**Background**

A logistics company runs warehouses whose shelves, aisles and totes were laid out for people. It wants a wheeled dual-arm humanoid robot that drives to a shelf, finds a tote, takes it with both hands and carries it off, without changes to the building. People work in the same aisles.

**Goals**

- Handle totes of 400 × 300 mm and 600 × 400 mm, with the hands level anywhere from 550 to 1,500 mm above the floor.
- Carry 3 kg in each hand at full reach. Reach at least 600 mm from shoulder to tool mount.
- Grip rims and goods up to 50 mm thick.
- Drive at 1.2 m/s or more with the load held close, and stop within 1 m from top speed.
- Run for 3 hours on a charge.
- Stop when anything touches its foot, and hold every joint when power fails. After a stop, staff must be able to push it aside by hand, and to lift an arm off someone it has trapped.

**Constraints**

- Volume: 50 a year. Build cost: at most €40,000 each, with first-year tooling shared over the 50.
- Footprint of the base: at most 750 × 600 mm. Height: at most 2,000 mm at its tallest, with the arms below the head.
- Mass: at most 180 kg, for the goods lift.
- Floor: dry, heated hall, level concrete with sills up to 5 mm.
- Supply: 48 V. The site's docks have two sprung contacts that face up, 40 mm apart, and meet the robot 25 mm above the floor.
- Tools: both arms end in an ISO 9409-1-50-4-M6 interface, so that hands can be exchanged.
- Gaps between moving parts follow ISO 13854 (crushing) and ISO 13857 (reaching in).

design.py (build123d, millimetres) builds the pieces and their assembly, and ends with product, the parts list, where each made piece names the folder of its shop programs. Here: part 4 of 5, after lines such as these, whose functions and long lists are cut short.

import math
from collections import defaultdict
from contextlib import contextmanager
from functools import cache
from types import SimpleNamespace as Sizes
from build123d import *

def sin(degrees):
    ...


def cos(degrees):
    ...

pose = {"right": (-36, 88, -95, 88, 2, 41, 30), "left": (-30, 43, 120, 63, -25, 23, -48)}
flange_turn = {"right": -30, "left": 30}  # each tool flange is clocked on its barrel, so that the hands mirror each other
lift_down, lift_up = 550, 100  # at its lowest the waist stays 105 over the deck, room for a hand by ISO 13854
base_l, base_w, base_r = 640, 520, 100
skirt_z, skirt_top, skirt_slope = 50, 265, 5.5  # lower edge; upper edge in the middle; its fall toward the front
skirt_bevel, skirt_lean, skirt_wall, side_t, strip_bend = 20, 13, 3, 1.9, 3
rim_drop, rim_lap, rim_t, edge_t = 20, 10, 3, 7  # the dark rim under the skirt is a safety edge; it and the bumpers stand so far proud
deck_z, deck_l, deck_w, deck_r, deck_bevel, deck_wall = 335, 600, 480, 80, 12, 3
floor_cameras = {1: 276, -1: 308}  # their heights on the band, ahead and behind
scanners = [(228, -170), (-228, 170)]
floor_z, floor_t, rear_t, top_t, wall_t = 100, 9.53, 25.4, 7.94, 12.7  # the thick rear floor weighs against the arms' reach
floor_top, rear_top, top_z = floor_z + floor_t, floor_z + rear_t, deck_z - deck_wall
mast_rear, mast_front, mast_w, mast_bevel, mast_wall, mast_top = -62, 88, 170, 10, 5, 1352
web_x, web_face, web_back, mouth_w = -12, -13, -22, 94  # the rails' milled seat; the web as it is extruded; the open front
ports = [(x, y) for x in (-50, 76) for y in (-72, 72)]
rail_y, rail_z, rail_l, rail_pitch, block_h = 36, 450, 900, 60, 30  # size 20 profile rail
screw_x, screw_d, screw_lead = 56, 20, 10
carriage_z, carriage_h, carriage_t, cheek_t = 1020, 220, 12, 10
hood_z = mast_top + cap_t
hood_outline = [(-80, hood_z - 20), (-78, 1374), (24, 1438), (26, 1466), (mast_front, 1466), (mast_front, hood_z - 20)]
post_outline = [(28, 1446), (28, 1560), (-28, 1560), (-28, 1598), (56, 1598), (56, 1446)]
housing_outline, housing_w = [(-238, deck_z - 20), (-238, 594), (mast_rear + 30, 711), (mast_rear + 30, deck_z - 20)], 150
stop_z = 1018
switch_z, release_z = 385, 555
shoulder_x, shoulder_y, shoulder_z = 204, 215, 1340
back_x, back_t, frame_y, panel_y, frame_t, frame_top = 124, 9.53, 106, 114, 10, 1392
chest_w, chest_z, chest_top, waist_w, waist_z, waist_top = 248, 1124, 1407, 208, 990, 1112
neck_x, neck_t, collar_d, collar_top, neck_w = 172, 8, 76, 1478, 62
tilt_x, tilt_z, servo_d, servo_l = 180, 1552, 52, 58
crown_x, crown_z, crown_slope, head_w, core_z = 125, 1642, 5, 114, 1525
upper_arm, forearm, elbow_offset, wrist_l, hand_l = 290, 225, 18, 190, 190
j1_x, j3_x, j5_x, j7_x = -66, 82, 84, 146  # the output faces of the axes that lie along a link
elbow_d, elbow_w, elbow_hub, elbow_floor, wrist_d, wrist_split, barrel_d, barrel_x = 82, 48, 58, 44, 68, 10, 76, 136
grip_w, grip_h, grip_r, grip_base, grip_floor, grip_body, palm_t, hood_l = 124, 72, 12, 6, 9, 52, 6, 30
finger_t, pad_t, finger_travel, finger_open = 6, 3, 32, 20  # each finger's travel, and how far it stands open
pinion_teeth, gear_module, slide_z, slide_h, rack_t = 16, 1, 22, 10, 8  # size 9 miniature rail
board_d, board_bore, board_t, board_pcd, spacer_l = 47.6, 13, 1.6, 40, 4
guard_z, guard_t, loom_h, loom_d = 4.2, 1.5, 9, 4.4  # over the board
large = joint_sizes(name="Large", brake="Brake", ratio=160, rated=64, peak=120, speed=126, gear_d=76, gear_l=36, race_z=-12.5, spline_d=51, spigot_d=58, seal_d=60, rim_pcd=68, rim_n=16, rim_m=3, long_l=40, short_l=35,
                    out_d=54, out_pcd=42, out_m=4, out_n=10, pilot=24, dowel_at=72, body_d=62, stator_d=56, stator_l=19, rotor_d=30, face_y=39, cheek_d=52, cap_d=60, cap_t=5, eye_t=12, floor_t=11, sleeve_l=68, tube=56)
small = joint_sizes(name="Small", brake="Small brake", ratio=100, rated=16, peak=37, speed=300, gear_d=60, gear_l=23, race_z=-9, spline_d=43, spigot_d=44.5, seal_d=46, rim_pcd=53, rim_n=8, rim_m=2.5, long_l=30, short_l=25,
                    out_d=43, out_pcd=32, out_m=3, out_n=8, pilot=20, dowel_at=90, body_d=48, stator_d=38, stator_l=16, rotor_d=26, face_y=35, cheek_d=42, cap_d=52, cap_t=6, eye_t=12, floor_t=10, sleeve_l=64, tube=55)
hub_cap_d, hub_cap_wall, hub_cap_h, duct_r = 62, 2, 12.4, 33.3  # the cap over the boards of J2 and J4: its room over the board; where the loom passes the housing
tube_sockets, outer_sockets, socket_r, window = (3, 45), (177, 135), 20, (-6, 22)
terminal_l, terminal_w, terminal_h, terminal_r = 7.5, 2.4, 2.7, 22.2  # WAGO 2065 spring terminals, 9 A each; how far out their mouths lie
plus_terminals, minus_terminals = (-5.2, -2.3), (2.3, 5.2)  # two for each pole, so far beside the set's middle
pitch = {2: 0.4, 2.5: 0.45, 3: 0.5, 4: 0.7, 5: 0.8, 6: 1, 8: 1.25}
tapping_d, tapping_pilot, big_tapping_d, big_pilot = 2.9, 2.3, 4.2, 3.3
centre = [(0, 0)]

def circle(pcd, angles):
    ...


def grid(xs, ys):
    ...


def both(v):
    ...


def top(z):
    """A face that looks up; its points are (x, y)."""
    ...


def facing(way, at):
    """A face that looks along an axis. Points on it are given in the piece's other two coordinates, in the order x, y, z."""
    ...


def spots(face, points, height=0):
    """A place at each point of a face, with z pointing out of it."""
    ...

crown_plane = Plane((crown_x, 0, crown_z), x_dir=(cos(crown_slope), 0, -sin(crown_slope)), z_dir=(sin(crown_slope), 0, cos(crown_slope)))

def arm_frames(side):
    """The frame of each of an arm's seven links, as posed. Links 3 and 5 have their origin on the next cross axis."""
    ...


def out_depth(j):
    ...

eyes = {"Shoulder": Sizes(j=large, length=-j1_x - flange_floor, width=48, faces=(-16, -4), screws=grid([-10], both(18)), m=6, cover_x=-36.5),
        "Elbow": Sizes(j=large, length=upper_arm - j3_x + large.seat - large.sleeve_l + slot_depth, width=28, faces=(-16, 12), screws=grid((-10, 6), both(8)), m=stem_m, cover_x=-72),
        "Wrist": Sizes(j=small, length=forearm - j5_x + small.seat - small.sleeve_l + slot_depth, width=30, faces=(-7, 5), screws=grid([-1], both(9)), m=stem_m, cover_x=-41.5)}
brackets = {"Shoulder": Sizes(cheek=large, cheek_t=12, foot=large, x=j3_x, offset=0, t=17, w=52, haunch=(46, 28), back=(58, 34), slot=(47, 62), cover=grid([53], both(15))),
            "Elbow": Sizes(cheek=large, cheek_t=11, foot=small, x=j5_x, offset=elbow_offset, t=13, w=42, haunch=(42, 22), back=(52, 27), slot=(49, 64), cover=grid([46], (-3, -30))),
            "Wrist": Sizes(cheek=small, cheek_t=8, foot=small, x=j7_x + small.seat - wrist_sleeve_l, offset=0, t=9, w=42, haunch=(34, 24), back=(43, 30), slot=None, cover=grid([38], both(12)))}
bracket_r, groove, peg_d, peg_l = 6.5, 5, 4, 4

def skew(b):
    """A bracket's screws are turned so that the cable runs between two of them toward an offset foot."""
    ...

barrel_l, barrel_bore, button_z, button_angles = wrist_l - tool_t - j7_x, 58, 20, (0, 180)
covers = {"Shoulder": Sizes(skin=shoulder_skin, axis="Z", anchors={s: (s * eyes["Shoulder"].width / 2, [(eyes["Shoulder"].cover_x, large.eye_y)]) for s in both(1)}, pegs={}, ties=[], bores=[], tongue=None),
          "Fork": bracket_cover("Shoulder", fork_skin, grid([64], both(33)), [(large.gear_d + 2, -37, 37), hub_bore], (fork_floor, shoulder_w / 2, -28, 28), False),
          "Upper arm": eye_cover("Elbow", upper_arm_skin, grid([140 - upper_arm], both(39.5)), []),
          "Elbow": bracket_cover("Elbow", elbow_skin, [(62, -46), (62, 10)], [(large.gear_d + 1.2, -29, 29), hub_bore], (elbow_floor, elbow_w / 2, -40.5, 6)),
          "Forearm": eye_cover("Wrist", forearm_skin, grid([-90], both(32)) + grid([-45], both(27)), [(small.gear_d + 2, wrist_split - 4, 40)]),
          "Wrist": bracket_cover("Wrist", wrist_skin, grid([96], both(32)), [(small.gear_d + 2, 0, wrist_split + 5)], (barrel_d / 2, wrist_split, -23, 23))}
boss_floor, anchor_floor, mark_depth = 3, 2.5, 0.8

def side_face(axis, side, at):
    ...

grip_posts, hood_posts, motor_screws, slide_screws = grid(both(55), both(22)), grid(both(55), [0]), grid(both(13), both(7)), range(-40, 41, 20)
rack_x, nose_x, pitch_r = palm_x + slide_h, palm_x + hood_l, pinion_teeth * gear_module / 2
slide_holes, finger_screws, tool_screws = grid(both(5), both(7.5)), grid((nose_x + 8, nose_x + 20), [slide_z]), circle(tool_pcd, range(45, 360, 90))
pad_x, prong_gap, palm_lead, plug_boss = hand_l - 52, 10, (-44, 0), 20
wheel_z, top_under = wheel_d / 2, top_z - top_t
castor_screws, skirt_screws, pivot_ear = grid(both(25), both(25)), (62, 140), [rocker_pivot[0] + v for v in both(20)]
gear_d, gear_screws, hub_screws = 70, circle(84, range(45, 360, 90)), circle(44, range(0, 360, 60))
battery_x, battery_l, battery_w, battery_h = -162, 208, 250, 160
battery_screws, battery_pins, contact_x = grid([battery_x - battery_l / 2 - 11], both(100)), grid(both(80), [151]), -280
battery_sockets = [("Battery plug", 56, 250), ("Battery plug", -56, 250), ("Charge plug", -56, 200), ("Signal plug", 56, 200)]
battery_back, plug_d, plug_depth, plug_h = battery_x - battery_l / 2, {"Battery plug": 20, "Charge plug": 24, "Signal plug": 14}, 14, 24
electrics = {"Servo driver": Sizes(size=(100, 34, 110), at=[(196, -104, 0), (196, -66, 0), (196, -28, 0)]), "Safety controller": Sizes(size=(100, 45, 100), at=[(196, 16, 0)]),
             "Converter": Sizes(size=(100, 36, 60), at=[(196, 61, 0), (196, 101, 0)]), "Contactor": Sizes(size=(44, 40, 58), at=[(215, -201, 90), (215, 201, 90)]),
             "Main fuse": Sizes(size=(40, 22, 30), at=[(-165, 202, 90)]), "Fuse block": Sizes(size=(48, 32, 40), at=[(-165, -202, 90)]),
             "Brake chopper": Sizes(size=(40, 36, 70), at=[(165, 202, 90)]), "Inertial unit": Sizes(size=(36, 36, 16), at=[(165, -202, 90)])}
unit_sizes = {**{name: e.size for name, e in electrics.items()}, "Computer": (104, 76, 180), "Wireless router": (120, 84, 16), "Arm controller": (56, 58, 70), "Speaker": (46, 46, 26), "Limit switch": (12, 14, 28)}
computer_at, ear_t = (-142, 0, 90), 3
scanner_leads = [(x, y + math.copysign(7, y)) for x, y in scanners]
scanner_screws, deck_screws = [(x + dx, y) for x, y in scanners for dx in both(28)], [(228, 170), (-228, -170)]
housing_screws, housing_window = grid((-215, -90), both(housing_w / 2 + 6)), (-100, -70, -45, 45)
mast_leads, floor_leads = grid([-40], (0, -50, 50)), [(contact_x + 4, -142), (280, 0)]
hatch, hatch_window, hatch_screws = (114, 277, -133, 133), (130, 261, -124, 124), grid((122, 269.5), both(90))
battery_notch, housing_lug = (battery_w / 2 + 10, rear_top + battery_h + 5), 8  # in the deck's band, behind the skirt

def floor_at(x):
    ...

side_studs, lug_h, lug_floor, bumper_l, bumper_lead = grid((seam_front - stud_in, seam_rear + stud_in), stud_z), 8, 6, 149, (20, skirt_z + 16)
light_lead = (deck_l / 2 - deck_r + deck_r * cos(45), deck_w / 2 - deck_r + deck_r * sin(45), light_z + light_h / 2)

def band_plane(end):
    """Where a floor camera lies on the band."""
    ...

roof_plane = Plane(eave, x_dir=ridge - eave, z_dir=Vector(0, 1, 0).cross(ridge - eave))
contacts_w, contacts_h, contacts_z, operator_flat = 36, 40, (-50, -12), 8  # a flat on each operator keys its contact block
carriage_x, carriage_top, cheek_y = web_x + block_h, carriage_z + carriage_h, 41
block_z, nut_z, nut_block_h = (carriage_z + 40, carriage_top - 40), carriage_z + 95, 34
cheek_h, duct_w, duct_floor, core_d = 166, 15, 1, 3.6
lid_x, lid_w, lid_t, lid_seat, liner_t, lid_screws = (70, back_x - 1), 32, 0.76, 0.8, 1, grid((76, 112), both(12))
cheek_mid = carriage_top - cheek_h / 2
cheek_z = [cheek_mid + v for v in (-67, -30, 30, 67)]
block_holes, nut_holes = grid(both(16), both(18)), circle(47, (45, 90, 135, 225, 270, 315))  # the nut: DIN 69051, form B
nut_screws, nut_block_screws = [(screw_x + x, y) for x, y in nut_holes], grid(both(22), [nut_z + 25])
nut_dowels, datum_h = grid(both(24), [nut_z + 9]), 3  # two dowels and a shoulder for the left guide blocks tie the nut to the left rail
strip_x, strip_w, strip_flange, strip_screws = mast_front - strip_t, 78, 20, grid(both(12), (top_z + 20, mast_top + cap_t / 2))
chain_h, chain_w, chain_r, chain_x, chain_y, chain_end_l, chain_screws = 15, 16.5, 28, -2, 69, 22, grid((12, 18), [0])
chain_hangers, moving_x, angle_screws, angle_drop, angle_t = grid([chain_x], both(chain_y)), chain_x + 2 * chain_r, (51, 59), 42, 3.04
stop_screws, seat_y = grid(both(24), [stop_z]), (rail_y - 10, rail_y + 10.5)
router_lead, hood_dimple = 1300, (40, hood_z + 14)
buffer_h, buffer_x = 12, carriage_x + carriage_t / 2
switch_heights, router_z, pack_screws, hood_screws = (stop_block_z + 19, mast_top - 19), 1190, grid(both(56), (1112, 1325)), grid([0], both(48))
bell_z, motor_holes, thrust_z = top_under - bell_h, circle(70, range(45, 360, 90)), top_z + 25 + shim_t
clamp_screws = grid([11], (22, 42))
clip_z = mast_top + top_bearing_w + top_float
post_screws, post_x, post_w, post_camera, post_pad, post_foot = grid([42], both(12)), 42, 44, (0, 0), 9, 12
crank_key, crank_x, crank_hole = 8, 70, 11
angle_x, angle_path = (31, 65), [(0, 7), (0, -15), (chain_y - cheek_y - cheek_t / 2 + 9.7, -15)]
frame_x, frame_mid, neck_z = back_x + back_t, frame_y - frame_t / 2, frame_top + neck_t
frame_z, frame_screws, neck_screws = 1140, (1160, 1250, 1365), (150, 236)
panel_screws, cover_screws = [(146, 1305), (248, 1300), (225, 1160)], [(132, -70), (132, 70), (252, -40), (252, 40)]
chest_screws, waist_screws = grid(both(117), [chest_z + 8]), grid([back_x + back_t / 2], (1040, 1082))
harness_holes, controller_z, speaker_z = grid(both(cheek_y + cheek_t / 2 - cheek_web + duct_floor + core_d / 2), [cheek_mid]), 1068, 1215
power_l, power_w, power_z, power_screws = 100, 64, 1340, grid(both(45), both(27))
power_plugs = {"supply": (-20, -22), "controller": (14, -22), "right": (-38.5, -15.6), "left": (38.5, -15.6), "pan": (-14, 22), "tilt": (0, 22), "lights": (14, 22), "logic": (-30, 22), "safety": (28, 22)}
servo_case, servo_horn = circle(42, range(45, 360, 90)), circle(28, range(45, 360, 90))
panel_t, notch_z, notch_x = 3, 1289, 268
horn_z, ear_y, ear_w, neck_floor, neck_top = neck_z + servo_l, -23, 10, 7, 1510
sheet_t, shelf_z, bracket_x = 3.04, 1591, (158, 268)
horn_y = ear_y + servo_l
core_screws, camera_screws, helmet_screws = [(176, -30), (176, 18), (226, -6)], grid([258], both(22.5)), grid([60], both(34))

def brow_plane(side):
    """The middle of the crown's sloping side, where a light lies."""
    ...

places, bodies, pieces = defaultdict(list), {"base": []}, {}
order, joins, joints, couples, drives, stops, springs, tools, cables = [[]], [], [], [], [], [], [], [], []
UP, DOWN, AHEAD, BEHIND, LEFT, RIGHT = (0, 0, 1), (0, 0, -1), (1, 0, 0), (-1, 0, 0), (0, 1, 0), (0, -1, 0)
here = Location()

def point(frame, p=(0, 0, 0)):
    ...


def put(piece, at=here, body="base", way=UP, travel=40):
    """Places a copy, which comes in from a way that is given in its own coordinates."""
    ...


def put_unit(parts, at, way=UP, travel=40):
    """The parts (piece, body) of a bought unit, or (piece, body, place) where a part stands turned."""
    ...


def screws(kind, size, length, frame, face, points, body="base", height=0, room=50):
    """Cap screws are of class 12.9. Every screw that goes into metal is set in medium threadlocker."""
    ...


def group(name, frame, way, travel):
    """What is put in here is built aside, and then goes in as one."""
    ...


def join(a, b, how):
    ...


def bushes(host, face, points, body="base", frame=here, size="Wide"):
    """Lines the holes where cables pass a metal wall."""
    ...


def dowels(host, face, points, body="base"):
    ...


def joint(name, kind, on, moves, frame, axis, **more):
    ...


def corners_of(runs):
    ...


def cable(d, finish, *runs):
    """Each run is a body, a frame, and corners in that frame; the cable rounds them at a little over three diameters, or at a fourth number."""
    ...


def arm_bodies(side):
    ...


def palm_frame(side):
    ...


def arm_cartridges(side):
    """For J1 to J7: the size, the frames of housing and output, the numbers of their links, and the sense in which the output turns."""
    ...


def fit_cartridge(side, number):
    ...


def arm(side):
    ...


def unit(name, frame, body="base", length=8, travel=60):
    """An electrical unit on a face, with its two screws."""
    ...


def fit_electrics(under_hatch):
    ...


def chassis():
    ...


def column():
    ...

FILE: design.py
def base_covers():
    with group("deck", here, UP, 1200):
        deck = put("Deck")
        for a, b, turn in ((1, 1, 0), (-1, 1, 90), (-1, -1, 180), (1, -1, 270)):
            at = Pos(a * (deck_l / 2 - deck_r), b * (deck_w / 2 - deck_r), 0) * Rot(0, 0, turn)
            join(put("Front light" if a > 0 else "Rear light", at, way=(1, 1, 0), travel=60), deck, "glue")
        for end in floor_cameras:
            join(put("Floor camera", band_plane(end).location, travel=20), deck, "glue")
    battery = put("Battery", Pos(battery_x, 0, rear_top), way=BEHIND, travel=280)
    screws("Cap", 6, 16, here, top(rear_top + 4), battery_screws)
    for name, y, z in battery_sockets:
        join(put(name, Plane((battery_back, y, z), x_dir=(0, y, 0), z_dir=BEHIND).location), battery, "snap")
    fit_electrics(under_hatch=True)
    put("Hatch")
    screws("Button", 3, 8, here, top(deck_z), hatch_screws)
    for side, word in ((-1, "right"), (1, "left")):
        face = side_face("Y", -side, side * base_w / 2)
        with group(word + " skirt", here, (0, side, 0), 270):
            panel = put(f"Skirt side {word}")
            for at in spots(face, side_studs):
                join(put("Stud", at, "base", DOWN, 15), panel, "press")  # clinched: the sheet flows into a groove under its head
            for end in ("nose", "tail"):
                put(f"Skirt {end} {word}", way=(0, -side, 0), travel=20)
            for at in spots(face, side_studs, side_t + 3.5):
                put("Skirt nut", at, "base", UP, 20)
            strip = put("Skirt rim", Rot(0, 0, 90 - 90 * side), way=DOWN, travel=20)
            for end, turn in (("nose", 0), ("tail", 180)):
                bumper = put("Bumper", Pos(0, side * (bumper_l / 2 + 1), 0) * Rot(0, 0, turn) * Pos(base_l / 2 + 6, 0, 0), way=AHEAD, travel=20)
                for copy in (strip, bumper):
                    join(copy, f"Skirt {end} {word}-1", "glue")
    for end in both(1):
        screws("Cap", 4, 16, here, side_face("X", end, end * (deck_l / 2 + lug_floor)), [(way * y, floor_at(end) - floor_t / 2) for y in skirt_screws for way in both(1)])
    for x, y in scanners:
        put_unit([("Scanner", "base"), ("Scanner cap", "base")], Pos(x, y, deck_z))
    screws("Button", 4, 12, here, top(deck_z + 3), scanner_screws)
    screws("Button", 4, 10, here, top(deck_z), deck_screws)
    unit("Computer", Pos(*computer_at[:2], deck_z) * Rot(0, 0, computer_at[2]), length=12)
    with group("rear housing", here, UP, 220):
        put("Rear housing", roof_plane.location)
        for piece, z in (("Main switch", switch_z), ("Release button", release_z)):
            at = Plane((housing_outline[0][0], 0, z), x_dir=LEFT, z_dir=BEHIND).location
            put(piece, at)
            put("Panel nut", at * Pos(0, 0, -skirt_wall - 5), way=DOWN, travel=200)
            put(piece + " block", at, way=DOWN, travel=200)
    screws("Button", 4, 16, here, top(deck_z + housing_lug), housing_screws)


def moving_z(way):
    """The underside of a chain's angle; the right one is turned over."""
    return cheek_mid - angle_drop + way * angle_path[1][1] - angle_t * (way < 0)


def chain_end(at, body, length):
    put("Chain end", at, body, DOWN)
    screws("Cap", 3, length, at, facing("-Z", -3), chain_screws, body)


def lift(screw, nut, stator, shaft, lower):
    with group("carriage", here, UP, 300):
        plate = put("Carriage plate", here, "torso")
        for way in both(1):
            put("Carriage cheek", Pos(0, way * cheek_y, cheek_mid) * Rot(90 - 90 * way, 0, 0), "torso", AHEAD)
        with group("nut block", here, AHEAD, 110):
            dowels(put("Nut block", here, "torso"), facing("-X", carriage_x + carriage_t), nut_dowels, "torso")
        screws("Cap", 6, 16, here, facing("-X", carriage_x + 6.5), grid(both(cheek_y), cheek_z) + nut_block_screws, "torso")
        for y, z in grid(both(rail_y), block_z):
            put("Lift block", Pos(web_x, y, z), "torso", BEHIND)
            screws("Cap", 5, 12, Pos(0, y, z), facing("+X", carriage_x + carriage_t - 5.5), block_holes, "torso", room=100)
        for way in both(1):
            at, z = Pos(0, way * (cheek_y + cheek_t / 2), cheek_mid - angle_drop) * Rot(90 - 90 * way, 0, 0), moving_z(way)
            angle = put("Chain angle", at, "torso", LEFT)
            screws("Cap", 4, 12, at, facing("+Y", angle_t), grid(angle_screws, [0]), "torso")
            bushes(angle, top(z + angle_t), [(moving_x, way * chain_y)], "torso", size="Narrow")
            chain_end(Pos(moving_x, way * chain_y, z) * Rot(0, 0, 180), "torso", 6)
            at = Pos(0, way * (cheek_y + cheek_t / 2 - lid_seat), cheek_mid) * Rot(90 - 90 * way, 0, 0)
            with group(f"{'left' if way > 0 else 'right'} duct lid", at, LEFT, 20):
                join(put("Duct lid", at, "torso"), put("Duct liner", at, "torso", RIGHT, 10), "glue")
            screws("Button", 3, 6, at, facing("+Y", lid_t), lid_screws, "torso")
    screws("Cap", 6, 20, here, facing("-Z", nut_z - 10), nut_screws, "torso")
    put("Mast strip", travel=1040)
    with group("mast cap", here, UP, 40):
        cap = put("Mast cap")
        bushes(cap, top(hood_z), mast_leads + chain_hangers)
        for x, y in chain_hangers:
            chain_end(Pos(x, y, mast_top), "base", 10)
        upper = put("Buffer", Pos(buffer_x, 0, mast_top) * Rot(180, 0, 0), travel=12)
        outer, _ = put_unit([("Top bearing outer ring", "base"), ("Top bearing inner ring", "lift screw")], Pos(screw_x, 0, mast_top))
    join(outer, cap, "glue")
    screws("Cap", 8, 25, here, top(hood_z), ports)
    join(put("Circlip", Pos(screw_x, 0, clip_z), "lift screw", UP, 15), screw, "snap")
    screws("Button", 3, 8, here, facing("+X", mast_front), strip_screws)
    back = lambda z: Plane((mast_rear, 0, z), x_dir=UP, z_dir=BEHIND).location
    put_unit([("Stop button", "base"), ("Stop mushroom", "base")], back(stop_z))
    screws("Cap", 4, 8, here, facing("-X", mast_rear - ear_t), stop_screws)
    unit("Wireless router", back(router_z))
    put("Mast pack", way=BEHIND)
    screws("Cap", 4, 10, here, facing("-X", mast_rear - 4), pack_screws)
    with group("hood", here, UP, 40):
        hood = put("Mast hood")
        join(put("Hood plug", Pos(crank_x, 0, hood_outline[3][1]), travel=10), hood, "press")
        post = put("Sensor post")
        screws("Tapping", big_tapping_d, 19, here, facing("-Z", hood_outline[3][1] - post_pad), post_screws, room=110)
        join(put("Post camera", Pos(*post_camera, post_outline[1][1]) * Rot(180, 0, 0), travel=25), post, "glue")
    screws("Cap", 4, 12, here, top(hood_z + 4), hood_screws, room=70)
    joint("lift", "slide", "base", "torso", Pos(carriage_x, 0, nut_z), UP, range=[-lift_down, lift_up], after={"right J1": 50})  # the arm is raised clear of the scanner first
    joint("lift screw", "hinge", "base", "lift screw", Pos(screw_x, 0, thrust_z), UP)
    couples.append({"follows": "lift screw", "drive": "lift", "ratio": -360 / screw_lead, "between": [screw, nut], "unit": True})
    stops.extend({"joint": "lift", "at": at, "between": [plate, buffer]} for at, buffer in ((-lift_down, lower), (lift_up, upper)))
    drives.append({"joint": "lift", "by": [stator, shaft], "rated": 700, "peak": 2100, "speed": 150, "brake": True})


def inner_face(z, x=frame_x):
    return Plane((x, 0, z), x_dir=UP, z_dir=AHEAD).location


power_frame = Plane((frame_x + 6, 0, power_z), x_dir=LEFT, z_dir=AHEAD).location
pan_frame, tilt_frame = Pos(neck_x, 0, neck_z), Plane((tilt_x, ear_y, tilt_z), x_dir=AHEAD, z_dir=LEFT).location


def torso():
    with group("torso", here, AHEAD, 40):
        bushes(put("Back plate", here, "torso"), facing("+X", frame_x), harness_holes, "torso")
        for at in spots(Plane(power_frame), power_screws, -6):
            put("Board spacer", at, "torso")
        put("Power board", power_frame, "torso")
        screws("Cap", 3, 16, power_frame, top(board_t), power_screws, "torso")
        unit("Arm controller", inner_face(controller_z), "torso", 10)
        unit("Speaker", inner_face(speaker_z), "torso", 10)
        for way in both(1):
            put("Shoulder plate", Pos(0, way * frame_mid, 0), "torso", AHEAD)
        screws("Cap", 6, 20, here, facing("-X", back_x), grid(both(frame_mid), frame_screws), "torso")
        with group("neck plate", here, UP, 30):
            put("Neck plate", here, "torso")
            pan = put_unit([("Head servo", "torso"), ("Head servo output", "neck")], pan_frame)
            screws("Cap", 3, 14, pan_frame, facing("-Z", -neck_t), servo_case, "torso")
        screws("Cap", 4, 12, here, top(neck_z - 4.5), grid(neck_screws, both(frame_mid)), "torso")
    screws("Cap", 6, 20, here, facing("+X", frame_x), grid(both(cheek_y), cheek_z), "torso", room=130)
    for side, word in ((-1, "right"), (1, "left")):
        fit_cartridge(word, 1)
        put(f"Side panel {word}", here, "torso", (0, side, 0), 50)
        screws("Button", 3, 16, here, side_face("Y", side, side * (panel_y + panel_t)), panel_screws, "torso")
    put("Waist", here, "torso", AHEAD, 120)
    for side in both(1):
        screws("Button", 3, 8, here, side_face("Y", side, side * waist_w / 2), waist_screws, "torso")
    with group("chest", here, AHEAD, 160):
        join(put("Chest left", here, "torso"), put("Chest right", here, "torso", RIGHT), "glue")
    screws("Tapping", big_tapping_d, 19, here, facing("-X", back_x), chest_screws, "torso")
    put("Top cover", here, "torso", UP, 70)
    screws("Button", 3, 12, here, top(neck_z + 6), cover_screws, "torso")
    put("Neck", here, "neck")
    screws("Cap", 3, 10, here, top(horn_z + neck_floor), [(neck_x + x, y) for x, y in servo_horn], "neck")
    tilt = put_unit([("Head servo", "neck"), ("Head servo output", "head")], tilt_frame)
    screws("Cap", 3, 16, tilt_frame, facing("-Z", -ear_w), servo_case, "neck")
    with group("head bracket", here, LEFT, 100):
        bushes(put("Head bracket", here, "head"), facing("+Y", horn_y + sheet_t), [(tilt_x, tilt_z)], "head", size="Narrow")
        put("Depth camera", here, "head")
        screws("Cap", 3, 6, here, facing("-Z", shelf_z - sheet_t), camera_screws, "head")
    screws("Cap", 3, 6, tilt_frame, top(servo_l + sheet_t), servo_horn, "head")
    put("Head core", here, "head", UP, 100)
    screws("Cap", 3, 8, here, top(shelf_z + 5), core_screws, "head")
    with group("helmet", crown_plane.location, AHEAD, 150):
        helmet = put("Helmet", here, "head")
        join(put("Visor", here, "head", BEHIND, 60), helmet, "glue")
        for side in both(1):
            join(put("Brow light", brow_plane(side), "head", UP, 10), helmet, "glue")
    screws("Tapping", tapping_d, 9.5, here, crown_plane, helmet_screws, "head", boss_floor, 60)
    joint("head pan", "hinge", "torso", "neck", pan_frame * Pos(0, 0, servo_l), UP, range=[-80, 80])
    joint("head tilt", "hinge", "neck", "head", tilt_frame * Pos(0, 0, servo_l), UP, range=[-15, 30])
    drives.extend({"joint": name, "by": by, "rated": 2, "peak": 6, "speed": 90} for name, by in (("head pan", pan), ("head tilt", tilt)))


# ======== Cables
SHEATH, PLUS, SIGNAL, SAFETY = "black rubber", "red plastic", "grey plastic", "yellow plastic"
bus_d, wire_d, coax_d = 1.5, 1.3, 1.13
# A loom is seven loose wires: two for each pole (AWG 18, 0.82 mm2, in ETFE for 150 C), the data quad and the safety pair; and the coax, which has no plug.
# After threading, the poles' tip-bonded ends are pushed into their terminals, and the others' contacts into the data plug
# Each wire: its diameter, its angle round the coax, its colour, whether it carries data, and its place at the board
loom_wires = [(bus_d, 0, "black plastic", 0, minus_terminals[1]), (bus_d, 63, "black plastic", 0, minus_terminals[0]), (bus_d, 126, PLUS, 0, plus_terminals[1]), (bus_d, 189, PLUS, 0, plus_terminals[0]),
              (wire_d, 248, SIGNAL, 1, 0.7), (wire_d, 301, SAFETY, 1, -2)]
bend_z = top_z + 50 + lift_down / 2  # a chain's bend moves half as far as the carriage, down to 50 over the top plate; it is listed with the base


def twin(apart, *runs):
    """Both leads of a lamp or a button, so far to each side of one way."""
    for way, finish in ((1, PLUS), (-1, "black plastic")):
        cable(1.2, finish, *[(body, frame * Pos(*(way * v for v in apart)), *points) for body, frame, *points in runs])


def strand(d, angle, runs):
    """The runs of one of the six wires that lie round a loom's middle line."""
    corners = corners_of(runs)
    ways = [(b - a).normalized() for (_, a), (_, b) in zip(corners, corners[1:])]
    aside, out = Plane((0, 0, 0), z_dir=ways[0]).from_local_coords((*circle(loom_d - d, [angle])[0], 0)), []
    for (body, p), a, b in zip(corners, [ways[0], *ways], [*ways, ways[-1]]):
        mitre = (a + b).normalized()
        out.append((body, here, tuple(p + aside - a * (aside.dot(mitre) / a.dot(mitre)))))
        aside -= mitre * (2 * aside.dot(mitre))
    return out


def arm_cables(side):
    """A loom from each driver board to the next, on the axis through every joint. Each is gripped at one end of a tube only, so the whole tube's length takes the twist."""
    f, link, c = arm_frames(side), arm_bodies(side), [None, *arm_cartridges(side)]
    hand, palm, s = link[7], palm_frame(side), -1 if side == "right" else 1
    on_link = lambda k, *points: (link[k], f[k], *points)
    behind = lambda k, *points: (link[c[k][3]], c[k][1], *[(x, y, c[k][0].back - h) for x, y, h in points])
    reach = (None, 28, 27.4, 30.4, 27.4, 29.9, 27, 29.9)  # how far from its axis a loom passes each cartridge
    tube = lambda k: [behind(k, (16, 0, loom_h)), behind(k, (0, 0, loom_h))]
    beside = lambda k, h: behind(k, (-reach[k], 0, h))

    def lead(k, sockets, data, pin):
        """From a socket of a board outward; the wires for the tube then turn back over it, and under a hub cap the data wires follow the board's rim."""
        low, high, bend = 1.1 if data else terminal_h / 2, loom_h + 1.7, 25 if data else 27
        out = reach[k] if sockets == outer_sockets else bend
        at = lambda r, h, angle=sockets[data], aside=pin: (r * cos(angle) - aside * sin(angle), r * sin(angle) + aside * cos(angle), h)
        onward = [at(out, high), *[at(20.4, high, aside=0.4 * pin)] * (not data)] if sockets == tube_sockets else [at(out, -2 + 0.6 * pin, 156, 0)] * (data and k in (2, 4))
        return [behind(k, p) for p in (at(socket_r, low), at(out, low), *onward)]

    y2, y4, y6 = (b.cheek.face_y + b.cheek_t - groove / 2 for b in brackets.values())
    slant, (x, y, z) = skew(brackets["Elbow"]), plug(side)
    # Each loom: the board and sockets that it leaves, its way, and those that it reaches
    looms = [(None, [("torso", here, (x, y, z), (x + 22, y, z), (shoulder_x - reach[1], s * 38, shoulder_z)), beside(1, 15)], (1, outer_sockets)),
             ((1, tube_sockets), [*tube(1), on_link(1, (-40.3, 0, 0), (-40.3, -16, 0), (-duct_r, -23, 0), (-duct_r, -31, 0)), beside(2, -7)], (2, outer_sockets)),
             ((2, tube_sockets), [*tube(2), on_link(2, (0, y2, 0), (55, y2, 0), (55, 0, 0)), *tube(3)[::-1]], (3, tube_sockets)),
             ((3, outer_sockets), [beside(3, 11), on_link(3, (-101, -30.4, 0), (-84, -18.3, -7), (-60, -18.3, -7), (-44, -18.3, 0), (-duct_r, -18.3, 0), (-duct_r, -31, 0)), beside(4, -7)], (4, outer_sockets)),
             ((4, tube_sockets), [*tube(4), on_link(4, (0, y4, 0), (57 * cos(slant), y4, -57 * sin(slant)), (57 * cos(slant), 0, -elbow_offset)), *tube(5)[::-1]], (5, tube_sockets)),
             ((5, outer_sockets), [beside(5, 11), on_link(5, (-48, -34, -8), (-36, -36.9, -8))], (6, outer_sockets)),
             ((6, tube_sockets), [*tube(6), on_link(6, (0, y6, 0), (48, y6, 0), (59, reach[7], 0)), beside(7, 11)], (7, outer_sockets)),
             ((7, tube_sockets), [*tube(7), (hand, palm, (-16, 0, 0))], None)]
    coax = [("torso", here, (x + 36, s * 22, controller_z + unit_sizes["Arm controller"][0] / 2), (x + 36, s * 22, z - 20))]
    for start, way, end in looms:
        for d, angle, finish, *contact in loom_wires:
            first, last = (lead(*e, *contact) if e else [] for e in (start, end))
            cable(d, finish, *first, *strand(d, angle, way), *last[::-1])
        # The coax lies in the middle. It passes behind each board, from the outside into the tube
        own = [(body, here, tuple(p)) for body, p in corners_of(way)][2 if start is None else 1:]
        coax += own if end is None else own[:len(own) - (end[1] == tube_sockets)] + [beside(end[0], loom_h)]
    cable(coax_d, SHEATH, *coax)
    cable(coax_d, SHEATH, (hand, palm, (grip_floor + 2, -4, 0), (20, -4, 0), (20, *palm_lead), (nose_x - 5.5, *palm_lead), (nose_x - 5.5, -8, 0)))  # palm camera
    cable(4, SHEATH, (hand, palm, (grip_floor + 2, 0, 0), (26, 0, 0)))  # gripper's servo
    for angle in button_angles:
        (x, y), (u, v) = circle(barrel_d - 30, [angle])[0], circle(9, [angle])[0]
        twin((*circle(1.3, [angle + 90])[0], 0), (hand, c[7][2], (x, y, button_z), (u, v, button_z), (u, v, wrist_l - j7_x - 16)))


def plug(name, out=0):
    """A point over one of the power board's sockets."""
    return point(power_frame, (*power_plugs[name], board_t + out))


def torso_cables():
    top_face = controller_z + unit_sizes["Arm controller"][0] / 2
    cable(4, SIGNAL, ("torso", here, (175, -4, top_face), (175, -4, 1140), plug("controller", 34), plug("controller")))  # 24 V and both CAN buses
    cable(3, SIGNAL, ("torso", here, (165, 14, top_face), (165, 14, 1150), (150, 18, 1172), (150, 18, speaker_z - 23)))  # voice module
    cable(2.5, SHEATH, ("torso", here, plug("pan"), (neck_x + 10, -2, power_z + 22), (neck_x + 10, -2, neck_z)))  # pan servo
    cable(2.5, SHEATH, ("torso", here, plug("tilt"), (neck_x, 3, power_z + 22), (neck_x, 3, neck_z + 10)), ("neck", here, (neck_x, 3, horn_z + 20), (tilt_x, 6, neck_top), (tilt_x, 6, tilt_z - servo_d / 2)))
    neck = lambda x, y: ("neck", here, (neck_x + x, y, horn_z + 14), (153 + x, y - 6, neck_top - 5), (153 + x, y - 40, core_z + 7), (tilt_x + x, y - 42, tilt_z), (tilt_x + x, 0, tilt_z))
    cable(3, SIGNAL, ("torso", here, (190, 14, top_face), (190, 14, 1300), (neck_x + 2, -2, 1370), (neck_x + 2, -2, neck_z + 10)), neck(2, -2),
          ("head", here, (tilt_x + 2, 47, tilt_z), (215, 47, shelf_z + 12), (228, 30, shelf_z + 12), (246, 30, shelf_z + 12)))  # depth camera
    left, right = (point(brow_plane(side), (0, 0, -1)) for side in (1, -1))
    twin((0.4, 0.4, 0.4), ("torso", here, plug("lights"), (neck_x - 2.5, -2, power_z + 22), (neck_x - 2.5, -2, neck_z + 10)), neck(-2.5, -2),
          ("head", here, (tilt_x - 2.5, 47, tilt_z), (195, 47, shelf_z + 15), point(crown_plane.location, (85, 30, -12)), point(crown_plane.location, (85, 30, 28)), left))
    twin((0, 0, 0.65), ("head", here, [left[0] - 1.3, *left[1:]], [right[0] - 1.3, *right[1:]]))


def unit_top(name, k=0, u=0, v=0):
    """A point in a socket on top of a unit in the base."""
    (x, y, turn), (length, _, height) = electrics[name].at[k], unit_sizes[name]
    along, aside = (v, u) if turn else (u, v)
    sunk = height > 55 and abs(abs(along) - length / 4) < 7 and abs(aside) < 6
    return x + u, y + v, floor_at(x) + height - 6 * sunk

def base_cables():
    def run(d, finish, start, z, *corners):
        """Rises from a unit to a level, and runs there through corners (x, y), or (x, y, z) off that level; it drops to an end on another unit."""
        cable(d, finish, ("base", here, start, (*start[:2], z), *[c if len(c) == 3 else (*c, z) for c in corners]))

    drop = lambda p: (p[:2], p)
    driver, converter, contactor = (lambda k, u, v=0, name=name: unit_top(name, k, u, v) for name in ("Servo driver", "Converter", "Contactor"))
    safety, fuse, fuses, chopper = (lambda u, v, name=name: unit_top(name, 0, u, v) for name in ("Safety controller", "Main fuse", "Fuse block", "Brake chopper"))
    lane, ahead = top_under - 14, computer_at[0] + unit_sizes["Computer"][1] / 2
    plus, minus, charge, remote = ((battery_back - plug_h + 10, y + math.copysign(plug_h, y), z) for _, y, z in battery_sockets)
    # 48 V for the drives: single cores, but for the lead from the fuse block to the first driver, which holds both poles
    for way, finish, start, end in ((1, PLUS, fuse(0, 12), plus), (-1, SHEATH, fuses(-4, 15), minus)):
        run(7, finish, start, end[2], (-235, way * 200), (end[0], way * 165), end)
    run(7, PLUS, fuse(0, 0), 205, *drop(contactor(1, -10, 12)))
    run(7, PLUS, contactor(1, 10, -12), 205, (266, 165), (266, -165), *drop(contactor(0, 10, 12)))
    run(7, PLUS, contactor(0, -10, -12), 205, *drop(fuses(9, 0)))
    run(9, SHEATH, fuses(-8, 0), 262, (170, -204), *drop(driver(0, -40, -8)))
    for finish, u in ((PLUS, 0), (SHEATH, 6)):
        for k in (0, 1):
            run(4, finish, driver(k, 38 + u, -4), 242, *drop(driver(k + 1, 38 + u, -10)))
        run(4, finish, driver(2, u - 44, 8), 262, (162 + u, 150), *drop(chopper(u - 3, -10)))
    run(3, PLUS, converter(1, -15, 8), 225, *drop(chopper(12, -2)))  # pre-charge
    run(3, SAFETY, safety(0, 15), 270, *drop(chopper(-10, 17)))
    (x, y), _ = floor_leads
    cable(8, SHEATH, ("base", here, (x, -38, 72), (x, y, 72), (x, y, charge[2]), charge))  # charging
    # Motor, brake and encoder leads
    for k, way in ((0, -1), (2, 1)):
        cable(7, "orange plastic", ("base", here, driver(k, -25), (171, driver(k, 0)[1], 254), (80, -66 - 4 * k, 254 - 8 * k), (0, -76, 230 - 4 * k), *[(-22, 40, 222)] * (way > 0), (0, way * 90, 180)),
              ("left rocker" if way > 0 else "right rocker", here, (0, way * 90, wheel_z + 50), (0, way * 90, wheel_z + 30)))
    run(7, "orange plastic", driver(1, -25), 244, (125, -62, 230), (88, -44, 225), (screw_x + 21, -21, 225))
    # 48 V for the controls, and the two 24 V rails
    terminal_x, aisle = housing_outline[0][0] + 38, unit_sizes["Computer"][0] / 2 + 8  # the leads of the main switch pass beside the computer
    for way, end in ((1, [(-145, 134, lane - 4), (-155, 158, 275), (-160, 188, 250), (*fuse(0, -12)[:2], 200), fuse(0, -12)]), (-1, [(-60, -28, lane - 7), (-52, 20, lane - 7), (0, 70, lane - 7), (140, 75, lane - 7), (*converter(0, -40)[:2], 250), converter(0, -40)])):
        cable(4, PLUS, ("base", here, (terminal_x, way * contacts_w / 2, switch_z), (terminal_x, way * aisle, switch_z), (-85, way * aisle, switch_z), (-85, way * 34, deck_z + 18), (-85, way * 34, lane - 8 + 4 * way), *end))
    # The main switch's second pole opens the battery's own switch
    run(3, SIGNAL, (terminal_x, 0, switch_z - contacts_h / 2), 352, (terminal_x, aisle), (-94, aisle), (-94, 39), (-94, 39, 296), (-240, 138, 296), (remote[0] + 12, 138, 270), (remote[0], 138, remote[2]), remote)
    # While the release button is held it lifts the brakes of both wheels, without drive power
    cable(3, PLUS, ("base", here, (terminal_x, 0, switch_z + contacts_h / 2), (terminal_x, 0, release_z - contacts_h / 2)))
    cable(3, SAFETY, ("base", here, (terminal_x, -contacts_w / 2, release_z), (terminal_x, -39, release_z), (-94, -39, release_z), (-94, -39, lane), (-40, -120, lane), (150, -120, lane), (*driver(0, -15, -8)[:2], 280), driver(0, -15, -8)))
    run(3, SAFETY, driver(0, -8, 8), 250, *drop(driver(2, -8, -8)))
    run(4, SHEATH, fuses(-8, -16), 280, (190, -200), *drop(converter(0, -12, -8)))  # their minus
    run(4, SHEATH, converter(0, 40), 190, *drop(converter(1, 40)))
    run(4, SHEATH, converter(0, 25), 230, *drop(safety(25, 15)))
    computer = lambda y, z: [(-85, y, lane), (-85, y, z), (ahead, y, z)]
    run(5, SHEATH, converter(1, -40), lane, (0, 100), (-40, 40), *computer(20, 420))
    # The stop circuit and the sensors
    for k, way in ((0, -1), (1, 1)):
        run(3, SAFETY, safety(-8, 6 + 8 * way), 255, (190, way * 175), *drop(contactor(k, -10, -12 * way)))
    for k in range(3):  # safe torque off
        run(3, SAFETY, safety(20 + 4 * k, -18), 256 - 5 * k, *drop(driver(k, 20 + 4 * k)))
    run(3, SIGNAL, driver(0, 0, -12), lane - 5, (-30, -112), (-66, -15), (-85, -15), *computer(-15, 410)[1:])  # CANopen, from the computer and then from driver to driver
    for k in (1, 2):
        run(3, SIGNAL, driver(k, 6 * k), 236, *drop(driver(k - 1, 6 * k)))
    (x, y), _ = scanner_leads
    run(4, SAFETY, safety(36, -15), 272, (262, -30), (262, y), (x + 2.5, y, 285), (x + 2.5, y, deck_z))
    run(4, SAFETY, safety(-15, 15), 280, (180, 215), (-200, 215), (-x - 2.5, -y, 290), (-x - 2.5, -y, deck_z))
    run(4, SIGNAL, (x - 2.5, y, deck_z), 274, (205, -172), (140, -140), (128, -132, lane + 6), (-64, -132, lane + 6), (-64, -27, lane + 6), (-85, -27, lane + 6), *computer(-27, 390)[1:])  # the scans, by Ethernet
    run(4, SIGNAL, (2.5 - x, -y, deck_z), 280, (-200, 172), (-186, 140), (-170, 112, lane), (-110, 27, lane), *computer(27, 430))
    front, rear = (point(band_plane(end).location) for end in floor_cameras)
    cable(3, SIGNAL, ("base", here, front, (282, 0, front[2]), (262, 0, lane + 6), (120, 62, lane + 6), (0, 62, lane + 6), (-30, 14, lane + 6), (-85, 14, lane + 6), *computer(14, 450)[1:]))  # the floor cameras
    cable(3, SIGNAL, ("base", here, rear, (-94, 0, rear[2]), (-94, 0, 370), (ahead, 0, 370)))
    y, z = bumper_lead
    for way in both(1):
        run(3, SAFETY, safety(44, way * 8), 232, (280, way * 2), (280, way * 2, z), (302, way * y, z), (base_l / 2 + 6, way * y, z))
        run(3, SAFETY, safety(44, way * 13), 238, (284, way * 2), (284, way * 2, 88), (292, way * 2 * y, skirt_z + 4), (base_l / 2 - skirt_wall - rim_t, way * 2 * y, skirt_z + 4))  # the rim
        run(3, SAFETY, safety(6, way * 8), 288, (202, way * 200), (-255, way * 200), (-278, way * 186), (-278, way * 186, 190), (-308, way * 158, 160), (-308, way * 158, z), (-308, way * y, z), (-base_l / 2 - 6, way * y, z))
    run(3, SIGNAL, unit_top("Inertial unit"), 268, (165, -130), (135, -100, lane), (-20, -100, lane), (-60, -24, lane), *computer(-20, 400))
    run(4, SIGNAL, safety(-28, 0), lane, (120, -50), (-20, -50), (-60, -10), *computer(-10, 440))
    light = lambda a, b, z=0: [(a * (light_lead[0] - 20), b * (light_lead[1] - 20), light_lead[2] + z), (a * light_lead[0], b * light_lead[1], light_lead[2] + z)]
    for b in both(1):
        start = converter(1, 25, 3 * b)
        twin((0.45, -0.45 * b, 0), ("base", here, start, (*start[:2], 288), (250, 140 * b, 288), *light(1, b, -0.8)))
        twin((0.45, -0.45 * b, 0), ("base", here, *light(1, b, 0.8)[::-1], *light(-1, b)))
    # Up the mast's rear cell
    x = mast_leads[0][0]
    cell = lambda u, v: [(x + u, v, lane - 2), (x + u, v, top_z + 30)]
    run(4, SAFETY, safety(-36, 16), lane - 8, (120, 52), (10, 52), *cell(0, 4.5), (x, 0, top_z + 90), (x, 0, stop_z), (mast_rear - 2, 0, stop_z))
    for z, (u, v), y in zip(switch_heights, ((4.5, 1.5), (3, -4)), (0, -24)):
        run(2.5, SIGNAL, driver(1, -40, y / 3 + 4), lane - 6, (100, y / 4 - 56), (0, y / 4 - 56), *cell(u, v), (-31, y, top_z + 80), (-31, y, z - 40), (-31, 0, z), (web_face, 0, z))
    cable(4, SIGNAL, ("base", here, *computer(2, 460)[::-1], *cell(-4.5, 1.5), (-44, 24, top_z + 90), (-44, 24, router_lead - 70), (-44, 0, router_lead), (-73, 0, router_lead), (-72, 22, router_z + 60)))
    cable(3, SIGNAL, ("base", here, *computer(-4, 480)[::-1], *cell(-3, -4), (-46, -34, top_z + 90), (-46, -34, mast_top - 70), (x, 0, mast_top - 20), (x, 0, hood_z + 14), (post_x, 0, 1420), (post_x, 0, 1572), (10, 0, 1572)))
    # Two energy chains reach the torso, power on the right, Ethernet, 24 V, the logic rail and the safety lead on the left. Their cables go up the rear cell, over the cap and down through the chain
    (_, y), over, (window_y, _), side_of = mast_leads[2], hood_z + 24, harness_holes[1], unit_sizes["Arm controller"][1] / 2
    for way in both(1):
        fixed, moving = (chain_x, way * chain_y), (moving_x, way * chain_y)
        cable(chain_h, "black plastic", ("base", here, (*fixed, mast_top - chain_end_l), (*fixed, bend_z - chain_r, chain_r), (*moving, bend_z - chain_r, chain_r)), ("torso", here, (*moving, moving_z(way) - chain_end_l)))  # the chain's links

    def chained(way, number, finish, start, *end):
        u, v = grid(both(core_d / 2), both(core_d / 2))[number]
        z, low, across_y = cheek_mid + (number - 1.5) * core_d, bend_z - chain_r + u, way * (chain_y + v)
        cable(core_d, finish, ("base", here, *start, (x - u, way * (y + v), lane - 4), (x - u, way * (y + v), over + u), (chain_x + u, across_y, over + u), (chain_x + u, across_y, low, chain_r - u), (moving_x - u, across_y, low, chain_r - u)),
              ("torso", here, (moving_x - u, across_y, z), (moving_x + 4, way * window_y, z), *[(p[0], way * window_y, z) if len(p) == 1 else p for p in end]))

    for number, (finish, pole) in enumerate(((SHEATH, -1), (SHEATH, -1), (PLUS, 1), (PLUS, 1))):
        shift, start, (u, v, w) = (number - 1.5) * core_d, fuses(8, -16 + number * core_d), plug("supply")
        chained(-1, number, finish, [start, (*start[:2], 240 + shift), (30 + shift, -205, 240 + shift), (30 + shift, -110, 240), (4 + shift, -56, lane - 4)],
                (172 - shift,), (172 - shift, -window_y, 1200), (172 - shift, v + shift, w), (u, v + shift, w))
    chained(1, 0, SIGNAL, [(ahead, 8, 500), (-78, 8, 500), (-84, 10, lane - 4)], (186,), (186, window_y, controller_z - 10), (186, side_of, controller_z - 10))
    start = converter(1, -30, 8)
    chained(1, 1, SHEATH, [start, (*start[:2], lane - 8), (0, 104, lane - 8)], (176,), (176, window_y, controller_z + 10), (176, side_of, controller_z + 10))
    z = switch_z + 10
    chained(1, 2, PLUS, [(terminal_x, contacts_w / 2, z), (terminal_x, aisle, z), (-77, aisle, z), (-77, 38, deck_z + 18), (-77, 38, lane - 4)], (160,), (160, window_y, 1270), plug("logic", 24), plug("logic"))
    start = safety(-31, -16)
    chained(1, 3, SAFETY, [start, (*start[:2], lane - 4), (150, 28, lane - 4), (132, 60, lane + 1), (120, 86, lane + 1), (20, 86, lane - 4.2), (-40, 86, lane - 4.2)], (150,), (150, window_y, 1225), (168, 28, 1258), (168, 28, 1335), plug("safety", 27), plug("safety"))


def arms_at(j1, j4, j5=0, j7=0, pitch_up=0):
    angles = {side: (-s * j1, 84, s * 90, j4, s * j5, 90 - j1 - j4 + pitch_up, s * j7 - flange_turn[side]) for side, s in (("right", -1), ("left", 1))}
    return {f"{side} J{k + 1}": q - pose[side][k] for side in angles for k, q in enumerate(angles[side])}


def grips_at(opening):
    return {f"{side} grip": round(math.degrees((opening - finger_open) / pitch_r), 1) for side in pose}


def wiring():
    base_cables()
    torso_cables()
    arm_cables("right")
    arm_cables("left")


# ======== What each piece is made of, or bought as
SILVER, DARK, BLACK = "#9b9ca6 paint", "#26272b paint", "#141416 paint"
ANODISED = "black anodised"
AL, AL7, STEEL = "aluminium 6061-T6", "aluminium 7075-T6", "mild steel S235"


def made(piece, material, finish):
    pieces[piece] = {"folder": piece.lower().replace(" ", "_"), "material": material, "finish": finish}


def bought(piece, name, grams=None, finish="steel", threads=(), **more):
    pieces[piece] = {"bought": name, "finish": finish, **({"grams": grams} if grams else {}), **({"threads": list(threads)} if threads else {}), **more}


def female(face, points, m, depth):
    return [{"male": False, "d": m, "pitch": pitch[m], "from": point(at), "to": point(at, (0, 0, -depth))} for at in spots(face, points)]


def list_arm_pieces():
    for j, gear, motor, grams in ((large, "size 20, 160:1, 64 N m", "56 x 14, 48 V, 0.63 N m at 5.5 A", (135, 330, 165, 32, 70, 150, 38)), (small, "size 17, 100:1, 16 N m", "38 x 12, 48 V, 0.23 N m at 4 A", (75, 120, 85, 22, 48, 50, 18))):
        reducer, frameless = f"hollow strain wave reducer with sealed crossed-roller bearing, {gear}", f"frameless brushless motor {motor}"
        made(f"{j.name} housing", AL, "aluminium")
        made(f"{j.name} bearing plate", AL, "aluminium")
        made(f"{j.name} rotor shaft", "stainless steel 303", "steel")
        made(f"{j.name} cable tube", "stainless steel 304", "steel")
        for part, mass in zip(("bearing race", "circular spline", "output ring", "flexspline", "wave generator"), grams):
            bought(f"{j.name} {part}", reducer, mass, threads=female(top(0), circle(j.out_pcd, j.out_angles), j.out_m, out_depth(j)) * (part == "output ring"))
        bought(f"{j.name} tube seal", reducer, 0.7, "black rubber", material="rubber NBR")
        bought(f"{j.name} stator", frameless, grams[5], "copper")
        bought(f"{j.name} rotor", frameless, grams[6], "nickel")
        bought(f"{j.name} gear seal", f"ORING {j.seal_d}x1", finish="black rubber")
        # The hollow shaft sets the brake's frame, and its springs the torque: at the joint 96 and 25 N m, over the load and under the gear's peak
        brake = f"slim spring-applied brake 48 x 14 with hub and fluted rim, 48 V 5 W, held at 0.8 W, {0.6 if j is large else 0.25} N m"
        for part, mass, finish in (("", 115, "blackened steel"), (" disc", 2.5, "brown plastic"), (" hub", 5, "steel")):
            bought(j.brake + part, brake, mass, finish)
    for part in ("inner", "outer"):
        bought(f"Rotor bearing {part} ring", "BEARING 6803")
        bought(f"Tube bearing {part} ring", "shielded thin-section ball bearing 6701, 12 x 18 x 4", 1.1 if part == "inner" else 2)
    bought("Shaft seal", "lip seal G 17x23x3", 1.2, "black rubber", material="rubber NBR")
    bought("Motor magnet ring", "nonius encoder ring, 32 and 31 pole pairs, 27 x 17", 5, "dark grey plastic")
    bought("Output magnet ring", "nonius encoder ring, 32 and 31 pole pairs, 27 x 12", 6, "dark grey plastic")
    made("Encoder hub", "stainless steel 303", "steel")
    made("Loom guard", "PA12", "white plastic")
    made("Hub cap", "PA12", SILVER)
    bought("Guard sleeve", "steel spacer sleeve 4 x 2.7 x 6", 0.3)
    bought("Loom tie", "nylon cable tie 2.5 wide", 0.12, "black plastic", material="PA6")
    bought("Board dowel", "ISO2338 2.5x24")
    bought("Tool socket", "keyed tool socket 13 mm, 48 V, with CAN and coax contacts", 7, "nickel")
    bought("Tool plug", "keyed tool plug 13 mm, 48 V, with CAN and coax contacts", 9, "nickel")
    bought("Joint dowel", "ISO2338 3x8")
    bought("Tool dowel", "dowel with pull-out thread M4, ISO 8735 6x16", 2.8, threads=female(top(16), centre, 4, 6))
    bought("Driver spacer", "brass spacer 4.5 x 2.7 x 4", 0.4, "brass")
    made("Driver board", "FR4", "green")
    for piece in ("Shoulder flange", "Upper arm sleeve", "Forearm sleeve", "Wrist sleeve", *(f"{n} {part}" for n in eyes for part in ("eye", "bracket"))):
        made(piece, AL7, "aluminium")
    for name, c in covers.items():
        for word in ("left", "right") if c.axis == "Y" else ("upper", "lower"):
            made(f"{name} cover {word}", "PA12", SILVER)
    made("Elbow cap", AL, "aluminium")
    made("Wrist cap", AL, "aluminium")
    made("Wrist barrel", AL, "#e6e8f0 paint")
    made("Tool flange", AL7, ANODISED)
    bought("Teach button", "flush push button 12 mm, 60 V", 6, "#6a7088 plastic")
    for piece in ("Gripper base", "Gripper body", "Palm plate", "Finger"):
        made(piece, AL, ANODISED)
    made("Jaw", AL7, ANODISED)
    made("Pinion", "steel C45", "blackened steel")
    made("Gripper hood", "PA12", BLACK)
    made("Finger pad", "rubber NBR", "black rubber")
    servo = "self-locking worm gear servo motor 48 V 20 W with encoder and CAN driver, 1.6 N m"
    bought("Gripper motor", servo, 150, "dark grey paint", female(facing("+X", grip_body), motor_screws, 3, 6))
    bought("Gripper motor shaft", servo, 8)
    bought("Finger rail", "miniature linear guide MGN9C with two blocks, 100 long", 38)
    bought("Finger block", "miniature linear guide MGN9C with two blocks, 100 long", 16, threads=female(facing("+X", slide_h), slide_holes, 3, 3))
    bought("Palm camera", "camera module 12 V 1 W, GMSL with power over its coax", 5, "black plastic")


def list_body_pieces():
    frame_paint, sheet = "#1c1d20 paint", "aluminium 5052-H32"
    for piece in ("Front floor plate", "Rear floor plate", "Top plate", "Bulkhead", "Cross wall"):
        made(piece, STEEL, frame_paint)
    for piece in ("Rocker", "Spring seat", "Spring post", "Carriage plate", "Nut block", "Thrust block", "Motor bell", "Stop block", "Shoulder plate"):
        made(piece, AL, "aluminium")
    for piece in ("Wheel hub", "Carriage cheek", "Mast cap", "Back plate", "Neck plate"):
        made(piece, AL, ANODISED)
    made("Rocker pin", "stainless steel 303", "steel")
    made("Rocker bush", "phosphor bronze", "bronze")
    made("Wheel spring", "spring steel", "blackened steel")
    made("Mast beam", "aluminium 6063-T6", DARK)
    made("Mast strip", STEEL, DARK)
    made("Duct lid", "stainless steel 304", "steel")
    made("Duct liner", "rubber NBR", "black rubber")
    bought("Hood plug", "rubber blanking plug for an 11 hole", 0.6, "black rubber", material="rubber EPDM")
    made("Head bracket", sheet, ANODISED)
    made("Wheel arch", sheet, "aluminium")
    made("Chain angle", sheet, "aluminium")
    bought("Chain end", "flange end for energy chain 15 x 16.5, bend radius 28", 5, "black plastic", material="PA6")
    bought("Mast dowel", "ISO2338 5x16")
    for piece in ("Deck", "Hatch"):
        made(piece, "ABS", "#17181b plastic")
    made("Rear housing", "PETG", DARK)
    made("Visor", "acrylic", "#101218 plastic")
    made("Power board", "FR4", "green")
    for word in ("right", "left"):
        made(f"Skirt side {word}", sheet, SILVER)
        made(f"Side panel {word}", "PA12", BLACK)
        made(f"Chest {word}", "PA12", SILVER)
        for end in ("nose", "tail"):
            made(f"Skirt {end} {word}", "PETG", SILVER)
    for piece, finish in (("Mast hood", DARK), ("Mast pack", DARK), ("Sensor post", DARK), ("Top cover", DARK), ("Neck", DARK), ("Head core", DARK), ("Waist", SILVER), ("Helmet", SILVER)):
        made(piece, "PA12", finish)
    for part, grams, finish in (("plate", 220, "black paint"), ("fork", 260, "black paint"), ("wheel", 180, "black plastic")):
        bought(f"Castor {part}", "swivel castor 75 mm with polyurethane wheel, 100 kg", grams, finish)
    drive = "wheel drive: servo motor 48 V 400 W with brake and encoder, planetary gearbox 16:1"
    bought("Wheel drive", drive, 3400, "black paint")
    bought("Wheel drive output", drive, 420, threads=female(top(26), hub_screws, 6, 10))
    bought("Tyre", "polyurethane tyre 160 x 44", 280, "black rubber", material="TPU")
    bought("Battery", "lithium iron phosphate battery pack 48 V 30 Ah with protection board, remote switch, thermistor and sockets in its end", 15000, "#274f86 paint")
    bought("Battery plug", "angled single-pole battery plug 60 V 120 A, latching and keyed", 30, "orange plastic")
    bought("Charge plug", "angled two-pole power plug 60 V 30 A, latching", 35, "black plastic")
    bought("Signal plug", "angled signal plug 60 V 2 A, latching", 10, "black plastic")
    bought("Charging block", "charging contact block 60 V 30 A", 260, "black plastic")
    bought("Charging contact", "charging contact block 60 V 30 A", 32, "copper")
    for piece, name, grams, finish in (("Servo driver", "servo driver 48 V 12 A, 36 A peak, with CANopen, safe torque off and brake output", 450, "dark grey paint"), ("Safety controller", "two-channel safety controller 24 V 5 W", 350, "yellow plastic"),
                                       ("Converter", "DC converter 48 V to 24 V, 150 W", 420, "aluminium"), ("Contactor", "DC contactor 48 V 100 A, coil 24 V", 280, "black plastic"), ("Main fuse", "fuse holder with fuses 60 A and 10 A, 58 V", 70, "black plastic"),
                                       ("Fuse block", "fuse block with minus bar, fuses 30 A and 30 A, 58 V", 120, "black plastic"), ("Brake chopper", "brake chopper 48 V with resistor and pre-charge", 260, "aluminium"), ("Inertial unit", "inertial sensor 24 V 1 W", 40, "orange plastic"),
                                       ("Computer", "AI computer 24 V 60 W with fan, CAN and Ethernet switch", 1700, "dark grey paint"), ("Wireless router", "wireless router 24 V 6 W", 190, "white plastic"),
                                       ("Arm controller", "two-arm motion controller 24 V 10 W with CAN, stop input, two GMSL inputs and USB hub", 330, "dark grey paint"), ("Speaker", "voice module 5 V 3 W", 60, "black plastic"), ("Limit switch", "inductive limit sensor 24 V, 4 mm on all metals", 15, "orange plastic")):
        bought(piece, name, grams, finish)
    bought("Scanner", "laser scanner 24 V 4 W", 130, "black plastic")
    bought("Scanner cap", "laser scanner 24 V 4 W", 25, "aluminium")
    bought("Floor camera", "wide-angle time-of-flight camera 5 V 2 W", 22, "black plastic")
    bought("Bumper", "rubber safety edge 149 long", 28, "black rubber", material="rubber EPDM")
    bought("Skirt rim", "rubber safety edge bent to shape, 1090 long", 400, "black rubber", material="rubber EPDM")
    bought("Front light", "flexible LED strip 24 V 2 W, 160 long", 8, "white plastic")
    bought("Rear light", "flexible LED strip 24 V 3 W, 230 long", 11, "white plastic")
    bought("Brow light", "LED strip 24 V 1 W, 104 long", 4, "white plastic")
    m22 = lambda male, low, high: [{"male": male, "d": 22, "pitch": 1.5, "from": [0, 0, high], "to": [0, 0, low]}]
    switch, button = "rotary main switch 22 mm with clip-on contact block, two poles, 60 V 10 A DC", "flush hold-to-run push button 22 mm with clip-on contact block, 60 V 4 A DC"
    bought("Main switch block", switch, 55, "black plastic")
    bought("Release button block", button, 40, "black plastic")
    bought("Main switch", switch, 30, "grey plastic", m22(True, contacts_z[1], 0))
    bought("Release button", button, 20, "grey plastic", m22(True, contacts_z[1], 0))
    bought("Panel nut", "panel nut M22x1.5", 4, "black plastic", m22(False, 0, 5))
    bought("Stop button", "enclosed emergency stop button for surface mounting, two channels, 24 V", 70, "grey plastic")
    bought("Stop mushroom", "enclosed emergency stop button for surface mounting, two channels, 24 V", 12, "#7a5a58 plastic")
    bought("Stud", "STUD M4x12", finish=SILVER)
    bought("Skirt nut", "ISO10511 M4")
    guide, ball_screw, servo = "profile rail linear guide size 20, 900 long", "ball screw 20 x 10 with nut, ends machined, with a hexagon socket", "servo motor 48 V 400 W with 1.5 N m brake and multi-turn encoder"
    bought("Lift rail", guide, 1990)
    bought("Lift block", guide, 300, threads=female(facing("+X", block_h), block_holes, 5, 6.5))
    m15 = lambda male, low, high: [{"male": male, "d": 15, "pitch": 1, "from": [0, 0, low], "to": [0, 0, high]}]
    bought("Ball screw", ball_screw, 2350, threads=m15(True, top_under - 2, thrust_z - 21))
    bought("Ball nut", ball_screw, 330)
    bought("Lock nut", "precision lock nut M15x1", 14, threads=m15(False, 0, 7))
    bought("Thrust shim", "steel shim ring 28 x 34.8, 0.1 to 1.5 thick in steps of 0.05", 1.3)
    for part in ("inner", "outer"):
        bought(f"Thrust bearing {part} ring", "BEARING 6202")
        bought(f"Top bearing {part} ring", "BEARING 6002")
    bought("Circlip", "circlip DIN 471 15 x 1", 0.7, "blackened steel", material="spring steel", flexible=True)
    bought("Lift motor", servo, 1600, "black paint")
    bought("Lift motor shaft", servo, 68)
    bought("Coupling", "clamping disc coupling 32, bores 14 and 12", 55, "aluminium", female(facing("+X", -0.5), clamp_screws, 3, 11))
    bought("Buffer", "rubber buffer 16 x 12 with M5 stud", 6, "black rubber", [{"male": True, "d": 5, "pitch": 0.8, "from": [0, 0, 0], "to": [0, 0, -8]}], material="rubber NBR")
    bought("Post camera", "wide-angle camera 5 V 1 W", 22, "grey plastic")
    bought("Wide cable bush", "nylon cable bush 16 x 8", 0.5, "black plastic", material="PA6")
    bought("Narrow cable bush", "nylon cable bush 13 x 3", 0.2, "black plastic", material="PA6")
    bought("Small cable bush", "nylon cable bush 7 x 6", 0.1, "black plastic", material="PA6")
    bought("Board spacer", "nylon spacer 6 x 3.2 x 6", 0.2, "white plastic")
    servo = "hollow-shaft serial bus servo 24 V 20 W, 2 N m"
    bought("Head servo", servo, 240, "black paint", female(facing("-Z", 0), servo_case, 3, 7))
    bought("Head servo output", servo, 40, "aluminium", female(top(servo_l), servo_horn, 3, 3.9))
    bought("Depth camera", "depth camera 5 V 3 W", 75, "aluminium", female(facing("-Z", shelf_z), camera_screws, 3, 5))


def build():
    list_arm_pieces()
    list_body_pieces()
    chassis()
    lift_parts = column()
    base_covers()
    lift(*lift_parts)
    torso()
    arm("right")
    arm("left")
    wiring()


if __name__ == "__main__":
    build()
